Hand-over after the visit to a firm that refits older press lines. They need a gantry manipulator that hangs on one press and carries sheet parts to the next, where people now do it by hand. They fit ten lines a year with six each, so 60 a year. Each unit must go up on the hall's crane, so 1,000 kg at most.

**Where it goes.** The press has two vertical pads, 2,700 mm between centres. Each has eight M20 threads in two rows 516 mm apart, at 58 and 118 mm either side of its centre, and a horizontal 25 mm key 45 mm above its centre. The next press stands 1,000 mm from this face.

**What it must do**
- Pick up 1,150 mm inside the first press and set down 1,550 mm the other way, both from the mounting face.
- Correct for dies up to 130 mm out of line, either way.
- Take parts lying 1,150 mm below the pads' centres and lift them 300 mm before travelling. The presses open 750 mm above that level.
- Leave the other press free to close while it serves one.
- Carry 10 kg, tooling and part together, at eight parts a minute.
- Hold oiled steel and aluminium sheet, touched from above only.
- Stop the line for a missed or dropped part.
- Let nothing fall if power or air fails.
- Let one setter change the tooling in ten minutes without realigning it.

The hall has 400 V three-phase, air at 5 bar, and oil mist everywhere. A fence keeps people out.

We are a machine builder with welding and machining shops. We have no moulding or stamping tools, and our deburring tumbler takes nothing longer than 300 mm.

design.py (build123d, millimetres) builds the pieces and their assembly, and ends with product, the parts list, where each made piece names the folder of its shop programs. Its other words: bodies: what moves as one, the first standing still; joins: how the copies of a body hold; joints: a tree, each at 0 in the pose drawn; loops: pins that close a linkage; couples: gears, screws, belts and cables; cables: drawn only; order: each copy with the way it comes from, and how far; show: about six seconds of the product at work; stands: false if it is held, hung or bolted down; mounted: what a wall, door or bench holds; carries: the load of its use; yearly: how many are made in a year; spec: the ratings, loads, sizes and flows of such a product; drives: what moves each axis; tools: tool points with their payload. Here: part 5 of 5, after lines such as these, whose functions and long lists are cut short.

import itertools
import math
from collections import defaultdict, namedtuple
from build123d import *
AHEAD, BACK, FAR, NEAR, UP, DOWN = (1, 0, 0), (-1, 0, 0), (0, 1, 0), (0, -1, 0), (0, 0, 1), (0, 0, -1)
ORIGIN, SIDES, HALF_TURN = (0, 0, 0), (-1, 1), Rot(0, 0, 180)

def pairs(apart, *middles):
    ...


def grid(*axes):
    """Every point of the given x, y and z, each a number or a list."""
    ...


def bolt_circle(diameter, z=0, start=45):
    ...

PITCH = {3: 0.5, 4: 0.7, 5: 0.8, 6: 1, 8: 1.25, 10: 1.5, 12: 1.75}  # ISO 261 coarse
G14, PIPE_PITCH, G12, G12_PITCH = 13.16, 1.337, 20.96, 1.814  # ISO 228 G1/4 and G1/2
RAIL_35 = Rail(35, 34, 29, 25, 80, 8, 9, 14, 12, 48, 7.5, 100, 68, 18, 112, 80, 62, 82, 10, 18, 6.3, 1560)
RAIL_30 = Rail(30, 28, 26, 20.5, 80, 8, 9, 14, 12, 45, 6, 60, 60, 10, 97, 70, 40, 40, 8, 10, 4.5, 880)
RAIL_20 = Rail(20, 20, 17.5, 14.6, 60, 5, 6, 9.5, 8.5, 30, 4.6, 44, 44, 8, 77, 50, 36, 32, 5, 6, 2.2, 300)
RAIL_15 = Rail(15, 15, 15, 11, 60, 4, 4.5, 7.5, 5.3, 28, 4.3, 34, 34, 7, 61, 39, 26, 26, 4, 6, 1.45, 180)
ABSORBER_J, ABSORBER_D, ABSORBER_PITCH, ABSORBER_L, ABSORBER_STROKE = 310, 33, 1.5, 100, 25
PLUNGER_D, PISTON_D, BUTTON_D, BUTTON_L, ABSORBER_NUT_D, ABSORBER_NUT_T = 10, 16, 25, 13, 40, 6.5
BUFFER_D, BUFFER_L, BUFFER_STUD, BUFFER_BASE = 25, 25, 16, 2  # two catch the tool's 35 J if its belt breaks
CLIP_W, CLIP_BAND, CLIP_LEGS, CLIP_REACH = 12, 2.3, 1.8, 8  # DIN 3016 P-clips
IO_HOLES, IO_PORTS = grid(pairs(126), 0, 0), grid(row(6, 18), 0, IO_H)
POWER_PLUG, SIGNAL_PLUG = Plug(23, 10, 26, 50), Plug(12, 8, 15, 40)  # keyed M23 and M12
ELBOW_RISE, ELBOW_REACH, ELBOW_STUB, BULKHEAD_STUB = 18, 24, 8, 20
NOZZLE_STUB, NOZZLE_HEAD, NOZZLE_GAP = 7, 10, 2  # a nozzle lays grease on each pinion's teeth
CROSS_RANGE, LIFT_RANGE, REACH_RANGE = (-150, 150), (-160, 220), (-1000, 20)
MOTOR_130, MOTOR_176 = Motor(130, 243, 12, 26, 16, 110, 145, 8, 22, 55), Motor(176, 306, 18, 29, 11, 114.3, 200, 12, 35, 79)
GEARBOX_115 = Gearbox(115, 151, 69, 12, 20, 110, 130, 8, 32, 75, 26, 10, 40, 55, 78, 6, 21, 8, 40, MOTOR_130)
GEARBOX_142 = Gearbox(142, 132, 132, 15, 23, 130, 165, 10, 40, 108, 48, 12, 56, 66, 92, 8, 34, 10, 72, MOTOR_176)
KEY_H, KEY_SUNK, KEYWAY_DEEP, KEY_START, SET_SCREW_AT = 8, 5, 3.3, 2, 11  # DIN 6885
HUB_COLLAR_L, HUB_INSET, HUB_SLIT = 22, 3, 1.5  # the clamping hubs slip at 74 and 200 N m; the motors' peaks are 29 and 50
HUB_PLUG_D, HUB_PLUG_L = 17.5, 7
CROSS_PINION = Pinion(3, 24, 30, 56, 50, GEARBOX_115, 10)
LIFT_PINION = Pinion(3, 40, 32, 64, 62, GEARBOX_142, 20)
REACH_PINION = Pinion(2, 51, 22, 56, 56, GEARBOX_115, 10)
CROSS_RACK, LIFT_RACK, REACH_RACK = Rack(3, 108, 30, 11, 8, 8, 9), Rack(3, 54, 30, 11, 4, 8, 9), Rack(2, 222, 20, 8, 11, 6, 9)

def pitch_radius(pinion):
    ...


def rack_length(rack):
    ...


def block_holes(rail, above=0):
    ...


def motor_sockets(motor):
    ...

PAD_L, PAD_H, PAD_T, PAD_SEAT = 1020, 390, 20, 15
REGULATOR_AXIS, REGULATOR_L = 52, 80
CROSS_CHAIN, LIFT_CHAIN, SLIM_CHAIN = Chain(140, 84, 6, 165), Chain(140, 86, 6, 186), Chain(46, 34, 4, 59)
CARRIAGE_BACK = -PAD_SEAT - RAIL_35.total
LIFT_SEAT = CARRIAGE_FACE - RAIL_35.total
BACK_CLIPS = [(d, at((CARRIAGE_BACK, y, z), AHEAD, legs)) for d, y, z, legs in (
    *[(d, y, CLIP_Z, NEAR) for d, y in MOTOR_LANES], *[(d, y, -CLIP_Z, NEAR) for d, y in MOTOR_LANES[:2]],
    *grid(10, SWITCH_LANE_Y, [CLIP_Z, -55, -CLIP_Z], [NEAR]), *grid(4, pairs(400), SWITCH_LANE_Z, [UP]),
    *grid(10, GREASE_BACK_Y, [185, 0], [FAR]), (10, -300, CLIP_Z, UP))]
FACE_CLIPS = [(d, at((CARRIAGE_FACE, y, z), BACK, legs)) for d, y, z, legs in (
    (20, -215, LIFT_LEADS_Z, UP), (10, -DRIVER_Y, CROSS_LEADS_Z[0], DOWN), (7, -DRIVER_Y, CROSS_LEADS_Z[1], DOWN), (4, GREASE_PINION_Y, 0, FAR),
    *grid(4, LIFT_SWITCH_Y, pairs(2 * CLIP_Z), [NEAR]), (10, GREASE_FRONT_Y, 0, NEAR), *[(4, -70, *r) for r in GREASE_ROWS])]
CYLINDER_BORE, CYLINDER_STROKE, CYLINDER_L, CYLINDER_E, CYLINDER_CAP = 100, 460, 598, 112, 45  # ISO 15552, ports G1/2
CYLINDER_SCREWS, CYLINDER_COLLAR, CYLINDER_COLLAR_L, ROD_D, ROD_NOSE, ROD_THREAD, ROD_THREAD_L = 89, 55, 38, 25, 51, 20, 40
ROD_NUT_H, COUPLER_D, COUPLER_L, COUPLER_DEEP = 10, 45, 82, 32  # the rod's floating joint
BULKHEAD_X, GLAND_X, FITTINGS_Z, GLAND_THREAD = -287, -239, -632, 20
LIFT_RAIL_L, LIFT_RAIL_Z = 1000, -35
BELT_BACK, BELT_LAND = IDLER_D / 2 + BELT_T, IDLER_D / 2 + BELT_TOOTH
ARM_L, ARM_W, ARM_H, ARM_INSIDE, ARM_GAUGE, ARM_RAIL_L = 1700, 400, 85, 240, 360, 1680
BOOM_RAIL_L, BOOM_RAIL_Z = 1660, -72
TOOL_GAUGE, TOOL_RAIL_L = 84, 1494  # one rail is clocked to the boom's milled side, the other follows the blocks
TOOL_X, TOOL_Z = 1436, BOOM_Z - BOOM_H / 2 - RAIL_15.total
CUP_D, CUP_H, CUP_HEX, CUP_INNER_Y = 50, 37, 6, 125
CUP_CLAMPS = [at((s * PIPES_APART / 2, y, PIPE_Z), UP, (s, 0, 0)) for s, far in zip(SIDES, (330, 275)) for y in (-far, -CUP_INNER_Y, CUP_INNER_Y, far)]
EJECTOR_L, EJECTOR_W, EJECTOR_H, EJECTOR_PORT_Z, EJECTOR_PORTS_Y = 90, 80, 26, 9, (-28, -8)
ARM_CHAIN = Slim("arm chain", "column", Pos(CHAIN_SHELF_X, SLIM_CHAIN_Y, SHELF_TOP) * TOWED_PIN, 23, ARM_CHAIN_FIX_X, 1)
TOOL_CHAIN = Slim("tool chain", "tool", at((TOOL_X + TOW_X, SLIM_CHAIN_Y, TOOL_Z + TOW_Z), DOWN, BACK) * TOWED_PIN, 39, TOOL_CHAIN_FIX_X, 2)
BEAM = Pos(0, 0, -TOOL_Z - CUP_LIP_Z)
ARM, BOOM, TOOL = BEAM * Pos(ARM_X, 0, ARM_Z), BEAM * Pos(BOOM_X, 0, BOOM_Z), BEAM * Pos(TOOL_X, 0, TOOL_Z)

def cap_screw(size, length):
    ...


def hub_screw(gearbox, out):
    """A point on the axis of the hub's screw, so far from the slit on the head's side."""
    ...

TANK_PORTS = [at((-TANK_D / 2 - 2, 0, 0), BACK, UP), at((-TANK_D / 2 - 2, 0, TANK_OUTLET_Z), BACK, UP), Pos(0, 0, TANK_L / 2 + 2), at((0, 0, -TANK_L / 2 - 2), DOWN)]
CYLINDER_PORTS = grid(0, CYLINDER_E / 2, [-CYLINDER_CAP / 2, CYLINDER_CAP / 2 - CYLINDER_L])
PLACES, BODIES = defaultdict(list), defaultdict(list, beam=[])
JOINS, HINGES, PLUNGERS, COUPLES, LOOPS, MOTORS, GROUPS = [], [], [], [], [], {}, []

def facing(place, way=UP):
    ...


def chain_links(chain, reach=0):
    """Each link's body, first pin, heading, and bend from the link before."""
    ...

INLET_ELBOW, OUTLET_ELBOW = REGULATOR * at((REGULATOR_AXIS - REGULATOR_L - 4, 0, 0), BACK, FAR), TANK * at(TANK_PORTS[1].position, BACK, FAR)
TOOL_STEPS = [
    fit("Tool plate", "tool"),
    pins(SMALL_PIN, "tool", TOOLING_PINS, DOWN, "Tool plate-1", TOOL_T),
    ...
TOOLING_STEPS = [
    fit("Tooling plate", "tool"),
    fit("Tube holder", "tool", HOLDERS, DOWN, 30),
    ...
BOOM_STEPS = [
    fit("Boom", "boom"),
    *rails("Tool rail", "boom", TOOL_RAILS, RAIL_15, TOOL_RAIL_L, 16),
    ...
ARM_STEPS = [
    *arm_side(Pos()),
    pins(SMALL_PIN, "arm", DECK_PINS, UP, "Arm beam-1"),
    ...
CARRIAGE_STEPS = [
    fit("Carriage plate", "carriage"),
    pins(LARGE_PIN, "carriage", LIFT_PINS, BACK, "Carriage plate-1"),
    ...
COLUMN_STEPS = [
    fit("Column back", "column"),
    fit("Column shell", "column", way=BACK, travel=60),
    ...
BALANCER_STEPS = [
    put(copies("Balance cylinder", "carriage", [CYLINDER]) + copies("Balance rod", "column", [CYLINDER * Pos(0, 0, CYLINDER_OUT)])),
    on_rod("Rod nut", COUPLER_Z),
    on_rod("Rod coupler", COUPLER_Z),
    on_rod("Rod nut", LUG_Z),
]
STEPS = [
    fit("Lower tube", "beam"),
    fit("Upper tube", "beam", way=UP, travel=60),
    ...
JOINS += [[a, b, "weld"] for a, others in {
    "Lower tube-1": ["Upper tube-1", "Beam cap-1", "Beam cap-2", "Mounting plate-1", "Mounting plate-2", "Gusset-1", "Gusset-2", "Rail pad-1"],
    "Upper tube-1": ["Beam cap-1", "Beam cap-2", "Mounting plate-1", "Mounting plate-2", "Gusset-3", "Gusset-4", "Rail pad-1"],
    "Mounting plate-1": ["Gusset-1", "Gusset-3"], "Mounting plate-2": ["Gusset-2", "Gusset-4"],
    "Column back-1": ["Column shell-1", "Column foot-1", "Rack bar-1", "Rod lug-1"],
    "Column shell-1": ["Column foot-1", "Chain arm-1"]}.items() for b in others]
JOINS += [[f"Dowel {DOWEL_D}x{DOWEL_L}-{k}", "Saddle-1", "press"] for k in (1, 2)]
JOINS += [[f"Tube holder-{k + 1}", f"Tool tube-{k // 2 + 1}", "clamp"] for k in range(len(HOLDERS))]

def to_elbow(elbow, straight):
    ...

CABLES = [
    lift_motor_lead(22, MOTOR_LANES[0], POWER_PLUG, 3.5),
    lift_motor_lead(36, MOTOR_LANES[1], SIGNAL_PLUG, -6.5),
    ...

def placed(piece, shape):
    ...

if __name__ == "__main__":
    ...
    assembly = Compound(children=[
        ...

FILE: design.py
        *placed("Screw M8x30", cap_screw(8, 30)),  # Screw M8x30
        *placed("Screw M8x35", cap_screw(8, 35)),  # Screw M8x35
        *placed("Screw M8x55", cap_screw(8, 55)),  # Screw M8x55
        *placed("Screw M10x25", cap_screw(10, 25)),  # Screw M10x25
        *placed("Screw M10x35", cap_screw(10, 35)),  # Screw M10x35
        *placed("Screw M10x40", cap_screw(10, 40)),  # Screw M10x40
        *placed("Screw M12x40", cap_screw(12, 40)),  # Screw M12x40
    ])

# ---- The product
STEEL, SHEET, SHAFT_STEEL, GEAR_STEEL = "mild steel S235", "steel DC01", "steel C45", "case-hardening steel 16MnCr5"
ALUMINIUM, PROFILE = "aluminium 6061-T6", "aluminium 6063-T6"
GREY, YELLOW, BLACK, ZINC, ANODISED, DARK = "#b4b4b4 paint", "#c4c000 paint", "blackened steel", "zinc steel", "anodised aluminium", "#505050 paint"


def made(material, finish, *pieces):
    return {piece: {"folder": piece.lower().replace(" ", "_"), "material": material, "finish": finish} for piece in pieces}


def bought(name, material, finish, grams, threads=(), **words):
    return {"bought": name, "material": material, "finish": finish, "grams": round(grams), "threads": list(threads), **words}


def threaded(points, out, size, depth, pitch=None, male=False):
    return [{"male": male, "d": size, "pitch": pitch or PITCH[size], "from": p, "to": tuple(Vector(p) - Vector(out) * depth)} for p in points]


def stud(size, pitch, length):
    return threaded([ORIGIN], UP, size, length, pitch, male=True)


def bought_rail(rail, length):
    return bought(f"profile rail size {rail.size}, {length} long", "bearing steel", "bright steel", rail.kg_m * length)


def bought_rack(rack, grams):
    return bought(f"gear rack module {rack.module}, {rack.size} x {rack.size} x {rack_length(rack):.0f}, hardened and ground", SHAFT_STEEL, BLACK, grams)


def bought_servo(axis, rating, motor, grams):
    name, (power, signal) = f"AC servo motor, frame {motor.frame}, 400 V, {rating}, 2000 rpm, absolute encoder, thermal protector", motor_sockets(motor)
    sockets = threaded([power], UP, POWER_PLUG.thread, POWER_PLUG.stub + 2, 1) + threaded([signal], UP, SIGNAL_PLUG.thread, SIGNAL_PLUG.stub + 2, 1)
    return {f"{axis} motor": bought(name, "aluminium", "#303030 paint", 0.75 * grams, sockets), f"{axis} rotor": bought(name, "steel", "steel", 0.25 * grams)}

def bought_gearbox(size, rating, box, grams):
    name = f"planetary gearbox, frame {box.frame}, {rating}, with clamping hub M{box.hub_screw}"
    rear = threaded(bolt_circle(box.rear_circle, -box.length, 0), DOWN, box.rear_screw, 14)
    return {f"{size} gearbox case": bought(name, "steel", "#dcdcdc paint", 0.7 * grams, rear),
            f"{size} gearbox output": bought(name, "steel", "steel", 0.24 * grams),
            f"{size} gearbox input": bought(name, "steel", "steel", 0.06 * grams, threaded(hub_screw(box, -HUB_SLIT / 2), NEAR, box.hub_screw, 2 * box.hub_screw)),
            f"{size} key": bought(f"shaft key {box.key_w} x {KEY_H} x {box.key_l} to DIN 6885, supplied with the gearbox", SHAFT_STEEL, "steel", 0.06 * box.key_w * box.key_l)}


def bought_chain(chain, parts, ends=""):
    name = f"energy chain {chain.width} x {chain.height}, radius {chain.radius - chain.height / 2:g}, with end links{ends}"
    return {piece: bought(name, "PA6-GF30", "#343434 plastic", grams) for piece, grams in parts.items()}


def servo_drive(axis, pinion, torque, cap):
    """Force and speed at the rack, at 2,000 rpm and 94% efficiency. The controller caps the force, so that the absorbers can stop a drive that pushes on."""
    force = min(round(torque * pinion.ratio * 0.94 / pitch_radius(pinion) * 1000, -1), cap)
    speed = round(2000 / 60 / pinion.ratio * 2 * math.pi * pitch_radius(pinion))
    return {"joint": axis, "by": MOTORS[axis], "rated": force, "peak": cap, "speed": speed, "acceleration": ACCELERATION, "brake": True}


def slide(name, on, moves, place, axis, travel):
    return {"name": name, "type": "slide", "on": on, "moves": moves, "at": tuple(place.position), "axis": axis, "range": travel}


def mouth(elbow):
    return to_elbow(BEAM * elbow, -2)[0]


def transfer_pose(part):
    """So far on the way to the next press, which stands out of line."""
    reach = part * REACH_RANGE[0]
    pose = {"reach": reach, "cross": part * CROSS_RANGE[1]}
    for chain in (ARM_CHAIN, TOOL_CHAIN):
        pose.update({now[0]: round(now[3] - drawn[3], 3) for now, drawn in zip(chain_links(chain, reach), chain_links(chain))})
    return pose


def transfer(poses):
    step, steps = -REACH_RANGE[0] / TRANSFER_STEPS, []
    for k, (last, pose) in enumerate(zip(poses, poses[1:])):
        speed = min(DRIVES[-1]["speed"], math.sqrt(2 * ACCELERATION * step * min(k + 0.5, TRANSFER_STEPS - k - 0.5)))
        steps.append({"move": {joint: value for joint, value in pose.items() if value != last[joint]}, "seconds": round(step / speed, 4), "steady": True})
    return steps


# The controller limits each axis to this, in mm/s2; the telescope makes 7.2 m/s2 of it at the tool. Eight cups press the rated load
# with 528 - 98 N, and their treads (friction 0.5 on oiled sheet) hold 215 N sideways against 72 N. An emergency stop is ramped at
# twice the limit, as much as the reach brake alone gives: 144 N.
ACCELERATION = 2400
DRIVES = [servo_drive("cross", CROSS_PINION, 7.2, 4500), servo_drive("lift", LIFT_PINION, 16.7, 4500), servo_drive("reach", REACH_PINION, 9.5, 2500)]
TRANSFER_STEPS = 64
TRANSFER = [transfer_pose(k / TRANSFER_STEPS) for k in range(TRANSFER_STEPS + 1)]
BALANCE = f"ISO air cylinder {CYLINDER_BORE} x {CYLINDER_STROKE}, 2945 N pull at 4 bar"
ABSORBER = f"hydraulic safety shock absorber M{ABSORBER_D} x {ABSORBER_PITCH}, stroke {ABSORBER_STROKE}, {ABSORBER_J} J, with return spring"
CUP = f"bellows suction cup {CUP_D} mm, oil-grip tread, 2.5 folds, nitrile, G1/4 male, 66 N pull, 33 N sideways on oil"
RELIEF_BAR = 7
PAYLOAD_KG = 10  # tooling and part
CUPS = [f"Cup stem-{k + 1}" for k in range(len(CUP_CLAMPS))]

product = {
    "name": "Press-to-press transfer manipulator",
    "yearly": 60,
    "pieces": {
        **made(STEEL, GREY, "Lower tube", "Upper tube", "Beam cap", "Mounting plate", "Gusset", "Rail pad", "Column back", "Column shell", "Column foot", "Rack bar", "Rod lug", "Chain arm", "Cylinder bracket"),
        **made(STEEL, BLACK, "Carriage plate", "Stop block", "Absorber block", "Idler cheek"),
        **made(STEEL, YELLOW, "Chain plate", "Access plate"),
        **made(SHEET, YELLOW, "Guard", "Hood", "Skirt", "Tray"),
        **made(SHEET, ZINC, "Switch strip", "Nozzle holder"),
        **made(STEEL, ZINC, "Rail stop", "Switch dog", "Switch flag", "Chain shelf", "Saddle clamp", "Wing clamp", "Boom clamp"),
        **made("structural steel S355", ZINC, "Tow bar"),
        **made(GEAR_STEEL, "steel", "Cross pinion", "Lift pinion", "Reach pinion"),
        **made(SHAFT_STEEL, "steel", "Arm axle", "Boom axle"),
        **made(PROFILE, ANODISED, "Arm beam", "Belt guide", "Boom"),
        **made(ALUMINIUM, ANODISED, "Pinion housing", "Small adapter", "Large adapter", "Saddle", "Deck", "End plate", "Tension bar", "Arm idler", "Boom idler", "Saddle pad", "Deck pad", "Tool pad", "Block carrier", "Belt wing", "Left nose", "Right nose", "Tool plate", "Striker bar", "Tooling plate", "Tube holder", "Cup sleeve", "Tow riser", "Tool tube", "Tie post"),
        **made(ALUMINIUM, DARK, "Cup clamp", "Cup stem"),
        "Cross rail": bought_rail(RAIL_35, PAD_L),
        "Lift rail": bought_rail(RAIL_35, LIFT_RAIL_L),
        "Arm rail": bought_rail(RAIL_30, ARM_RAIL_L),
        "Boom rail": bought_rail(RAIL_20, BOOM_RAIL_L),
        "Tool rail": bought_rail(RAIL_15, TOOL_RAIL_L),
        **{f"Block {r.size}": bought(f"profile rail carriage size {r.size}, light preload, with wipers and {oiled}", "bearing steel", "bright steel", r.block_g, threaded(block_holes(r), UP, r.thread, r.deep))
           for oiled, sizes in (("grease port", [RAIL_35]), ("two long-term lubricating plates", [RAIL_30, RAIL_20, RAIL_15])) for r in sizes},
        "Cross rack": bought_rack(CROSS_RACK, 6200),
        "Lift rack": bought_rack(LIFT_RACK, 3100),
        "Reach rack": bought_rack(REACH_RACK, 3800),
        **bought_servo("Cross", "1.5 kW, 7.2 N m, 24 V brake of 10 N m", MOTOR_130, 9000),
        **bought_servo("Lift", "3.5 kW, 16.7 N m, 24 V brake of 44 N m", MOTOR_176, 22000),
        **bought_servo("Reach", "2 kW, 9.5 N m, 24 V brake of 10 N m", MOTOR_130, 10200),
        # The motors' peaks give 268 and 942 N m at the outputs, the lift's brake 880 N m.
        **bought_gearbox("Small", "10:1, 230 N m nominal, 414 N m accelerating, 690 N m in an emergency stop", GEARBOX_115, 7000),
        **bought_gearbox("Large", "20:1, 542 N m nominal, 975 N m accelerating, 1626 N m in an emergency stop", GEARBOX_142, 15000),
        "Hub plug": bought(f"plastic blanking plug for a {HUB_PLUG_D} mm hole, supplied with the gearbox", "PA6", "black plastic", 1),
        "Arm belt": bought("timing belt HTD 8M, 50 wide, open, 3440 long, polyurethane with steel cords", "TPU", "#18c828 plastic", 1180, flexible=True),
        "Boom belt": bought("timing belt HTD 8M, 40 wide, open, 3440 long, polyurethane with steel cords", "TPU", "#18c828 plastic", 950, flexible=True),
        "Bearing inner ring": {"bought": "BEARING 6004"},
        "Bearing outer ring": {"bought": "BEARING 6004"},
        "Shim ring": bought("shim ring 20 x 28 x 1, steel, DIN 988", "steel", "steel", 2.4),
        **bought_chain(CROSS_CHAIN, {"Cross chain run": 3000, "Cross chain loop": 2200}),
        **bought_chain(LIFT_CHAIN, {"Lift chain loop": 3100, "Lift chain run": 900}),
        **bought_chain(SLIM_CHAIN, {"Outer link": 21, "Inner link": 24, "Tow link": 18, "Tray link": 22}, ", the towed one locking"),
        **{f"Clip {d}": bought(f"rubber-lined cable clamp to DIN 3016, {d} x {CLIP_W}", "steel", ZINC, 3 + d / 3) for d in sorted({d for d, _ in BACK_CLIPS + FACE_CLIPS})},
        "Earth terminal": bought("crimp ring terminal M6, bare, 4-6 mm2", "copper", "tin", 2),
        "Connector box": bought("supply inlet box, three M23 sockets for 400 V, M12 sockets for 24 V, earth bar, air coupling, pressure switch", "aluminium", "#343434 paint", 1300),
        "IO module": bought("fieldbus I/O module IP67, six M12 ports, 24 V 2 W", "PBT-GF30", "black plastic", 180, threaded(IO_PORTS, UP, 12, SIGNAL_PLUG.stub + 2, 1)),
        "Limit switch": bought("inductive proximity sensor 32 x 20 x 8, 8 mm range, 24 V PNP, normally closed, with M8 plug", "PBT-GF30", "#d0d0d0 plastic", 35),
        "Power plug": bought("M23 power plug, keyed, 6 poles, 400 V 30 A", "brass", "nickel", 110, stud(POWER_PLUG.thread, 1, POWER_PLUG.stub)),
        "Signal plug": bought("M12 plug, keyed, shielded, 8 poles, 24 V 2 A", "brass", "nickel", 30, stud(SIGNAL_PLUG.thread, 1, SIGNAL_PLUG.stub)),
        "Cable gland": bought("brass cable gland M20 x 1.5, reducing insert for 4 to 7 mm", "brass", "nickel", 35, stud(GLAND_THREAD, 1.5, 8)),
        "Grommet": bought("grommet for a 20 mm hole in 6 mm plate", "rubber NBR", "black rubber", 4),
        "Lube distributor": bought("progressive grease distributor, thirteen outlets", "steel", ZINC, 1200),
        "Grease nozzle": bought("push-in straight fitting M6 for 4 mm grease tube", "brass", "nickel", 5, stud(6, PITCH[6], NOZZLE_STUB)),
        "Absorber body": bought(ABSORBER, "steel", BLACK, 400, stud(ABSORBER_D, ABSORBER_PITCH, ABSORBER_L)),
        "Absorber plunger": bought(ABSORBER, "steel", "chrome", 90),
        "Absorber nut": bought(f"slotted locking ring M{ABSORBER_D} x {ABSORBER_PITCH} for a shock absorber", "steel", BLACK, 20, threaded([ORIGIN], DOWN, ABSORBER_D, ABSORBER_NUT_T, ABSORBER_PITCH)),
        "Buffer base": bought("polyurethane stop buffer 25 x 25 on a steel base, stud M8", "steel", ZINC, 14, stud(8, PITCH[8], BUFFER_STUD)),
        "Buffer": bought("polyurethane stop buffer 25 x 25 on a steel base, stud M8", "TPU", "black rubber", 13),
        "Air receiver": bought("air receiver 8 l, 10 bar, with feet", "steel", GREY, 6500,
                               [t for p in TANK_PORTS for t in threaded([tuple(p.position)], facing(p), G14, 14, PIPE_PITCH)]),
        "Regulator": bought("precision pressure regulator G1/4, relieving, with check valve", "aluminium", "aluminium", 650,
                            threaded([(REGULATOR_AXIS, 0, 0)], BACK, G14, ELBOW_STUB, PIPE_PITCH, male=True)
                            + threaded([(REGULATOR_AXIS - REGULATOR_L - 4, 0, 0)], BACK, G14, ELBOW_STUB + 3, PIPE_PITCH)),
        "Relief valve": bought(f"safety relief valve G1/4, {RELIEF_BAR} bar", "brass", DARK, 120, stud(G14, PIPE_PITCH, ELBOW_STUB)),
        "Drain valve": bought("drain and vent valve G1/4", "brass", "nickel", 20, stud(G14, PIPE_PITCH, ELBOW_STUB)),
        "Silencer": bought("sintered silencer G1/2", "brass", "brass", 35, stud(G12, G12_PITCH, ELBOW_STUB)),
        "Balance cylinder": bought(BALANCE, "aluminium", DARK, 5850,
                                   threaded(grid(pairs(CYLINDER_SCREWS), pairs(CYLINDER_SCREWS), 0), UP, 10, 18) + threaded(CYLINDER_PORTS, FAR, G12, ELBOW_STUB + 3, G12_PITCH)),
        "Balance rod": bought(BALANCE, SHAFT_STEEL, "chrome", 2450,
                              threaded([(0, 0, ROD_NOSE)], DOWN, ROD_THREAD, ROD_THREAD_L, 1.5, male=True)),
        "Rod coupler": bought("self-aligning piston rod coupler M20 x 1.5", "steel", ZINC, 720,
                              threaded([ORIGIN], UP, ROD_THREAD, COUPLER_DEEP, 1.5) + threaded([(0, 0, -COUPLER_L)], UP, ROD_THREAD, ROD_THREAD_L, 1.5, male=True)),
        "Elbow 6": bought("push-in elbow G1/4 for 6 mm tube", "brass", "black plastic", 16, stud(G14, PIPE_PITCH, ELBOW_STUB)),
        "Elbow 12": bought("push-in elbow G1/4 for 12 mm tube", "brass", "nickel", 35, stud(G14, PIPE_PITCH, ELBOW_STUB)),
        "Cylinder elbow": bought("push-in elbow G1/2 for 12 mm tube", "brass", "nickel", 55, stud(G12, G12_PITCH, ELBOW_STUB)),
        "Bulkhead elbow": bought("push-in bulkhead elbow G1/4 for 8 mm tube at both ends", "brass", "nickel", 30, stud(G14, PIPE_PITCH, BULKHEAD_STUB)),
        "Ejector": bought("compact vacuum ejector with valves and vacuum switch, 24 V 3 W", "aluminium", "#d0d0d0 plastic", 320,
                          threaded([(EJECTOR_L / 2, EJECTOR_PORTS_Y[1], EJECTOR_PORT_Z)], AHEAD, 12, SIGNAL_PLUG.stub + 2, 1)),
        "Vacuum manifold": bought("push-in vacuum manifold, one 8 mm and eight 6 mm ports, all open", "aluminium", ANODISED, 90),
        "Cup fitting": bought(CUP, "brass", "nickel", 23, threaded([ORIGIN], DOWN, G14, ELBOW_STUB, PIPE_PITCH, male=True)),
        "Suction cup": bought(CUP, "rubber NBR", "#808080 plastic", 14),
        "Washer": {"bought": "ISO7089 M10"},
        "Lock nut": {"bought": "ISO4032 M5"},
        "Rod nut": {"bought": "ISO4035 M20x1.5"},
        "Tray nut": {"bought": "ISO10511 M4"},
        "Wing bolt": {"bought": "ISO4017 M8x30"},
        "Set screw": {"bought": "ISO4026 M8x8"},
        **{piece: {"bought": piece.replace(kind, standard)} for kind, standard in (("Screw", "ISO4762"), ("Button screw", "ISO7380"), ("Dowel", "ISO2338"))
           for piece in PLACES if piece.startswith(kind)},
    },
    "bodies": dict(BODIES),
    "joins": JOINS,
    "joints": [
        slide("cross", "beam", "carriage", BEAM * Pos(CARRIAGE_BACK, 0), FAR, CROSS_RANGE),
        slide("lift", "carriage", "column", BEAM * Pos(LIFT_SEAT, 0), UP, LIFT_RANGE),
        slide("reach", "column", "arm", ARM, AHEAD, REACH_RANGE),
        slide("boom", "arm", "boom", BOOM, AHEAD, REACH_RANGE),
        slide("tool", "boom", "tool", TOOL, AHEAD, REACH_RANGE),
        *HINGES,
        *PLUNGERS,
    ],
    "loops": LOOPS,
    "couples": [
        *COUPLES,
        # These belts join clamps, not wheels: one strand is fast to the stage before and the other to the stage after
        {"follows": "boom", "drive": "reach", "ratio": 1, "between": ["Wing clamp-1", "Saddle clamp-1"], "belt": "Arm belt-1"},
        {"follows": "boom", "drive": "reach", "ratio": 1, "between": ["Wing clamp-2", "Saddle clamp-2"], "belt": "Arm belt-2"},
        {"follows": "tool", "drive": "boom", "ratio": 1, "between": ["Boom clamp-2", "Boom clamp-1"], "belt": "Boom belt-1"},
        # Each belt turns its plain idlers as its stage moves.
        *[{"follows": f"front {name} idler", "drive": stage, "ratio": -math.degrees(1 / BELT_LAND), "between": pair, "friction": True} for name, stage, *pair in (
            ("right", "reach", "Arm idler-1", "Arm belt-1"), ("left", "reach", "Arm idler-2", "Arm belt-2"), ("boom", "boom", "Boom idler-1", "Boom belt-1"))],
        {"follows": "rear right idler", "drive": "front right idler", "between": ["Arm idler-3", "Arm idler-1"], "belt": "Arm belt-1"},
        {"follows": "rear left idler", "drive": "front left idler", "between": ["Arm idler-4", "Arm idler-2"], "belt": "Arm belt-2"},
        {"follows": "rear boom idler", "drive": "front boom idler", "between": ["Boom idler-2", "Boom idler-1"], "belt": "Boom belt-1"},
    ],
    "drives": DRIVES,
    "tools": [{"on": "Tool plate-1", "at": (TOOL_X, 0, 0), "payload_kg": PAYLOAD_KG}],
    # The cabinet, which is left out, plugs into the connector box. It holds the 25 A breaker, fuses for the 24 V rails, three
    # servo drives, braking resistors, and a contactor that stays open after a loss of supply until it is reset. Its safety relay's
    # two-channel stop brakes the axes, takes the drives' torque off, drops all three brakes and inhibits both presses. The gates of
    # the line's fence, which keeps people from the open racks and belts, are in that circuit too.
    # 400 V three-phase, 25 A:  lift motor    8.6 A, 26 A peak   drive 1   13 mm lead, 4 x 2.5 + 2 x 1 mm2
    #                           cross motor   4.3 A, 13 A peak   drive 2   10 mm lead, 4 x 1.5 + 2 x 0.5 mm2
    #                           reach motor   5.5 A, 17 A peak   drive 3   10 mm lead, 4 x 1.5 + 2 x 0.5 mm2
    # 24 V, 4 A, through the safety relay: lift brake 1.4 A, cross and reach brakes 0.8 A each, on the pair in each motor's lead
    # 5 V, 0.3 A from each drive: its absolute encoder and thermistor, on a 7 mm lead
    # 24 V, 2 A, with the fieldbus on a 7 mm lead: the carriage's I/O module (two cross and two lift switches on 4 mm
    #   leads), and from there the column's (two reach switches; the ejector's valves and vacuum switch on a 5 mm lead)
    # Earth: a core in each motor's lead, and 6 mm2 leads from the box to bare spots on beam, carriage and column
    # Air, 5 bar: 12 mm hoses through regulator (4 bar) and receiver to the balance cylinder; an 8 mm hose to the ejector,
    #   which draws on the manifold and the cups' 6 mm hoses. The lift brake opens only while the box's pressure switch is made.
    #   Any cup that isn't on the blank breaks the vacuum, so the vacuum switch stops the line for a missed or dropped part.
    "cables": CABLES,
    "order": GROUPS + STEPS,
    "show": [
        {"move": {"lift": 200}, "seconds": 0.7},  # lifts the part out of the first die
        *transfer(TRANSFER),  # carries it to the next press
        {"move": {"lift": 0}, "seconds": 0.7},
        {"move": {"lift": 200}, "seconds": 0.7},
        *transfer(TRANSFER[::-1]),
        {"move": {"lift": 0}, "seconds": 0.7},
    ],
    "carries": [{"on": CUPS, "newtons": 10 * PAYLOAD_KG}],
    "spec": {
        "grams": 750000,
        "volts": 400,
        "loads": [{"in": "Air receiver-1", "bar": RELIEF_BAR}],
        "flows": [{"of": "air", "bar": 5, "in": mouth(INLET_ELBOW), "out": mouth(OUTLET_ELBOW), "bore": 6}],
    },
    "stands": False,
    "mounted": ["Mounting plate-1", "Mounting plate-2"],
}
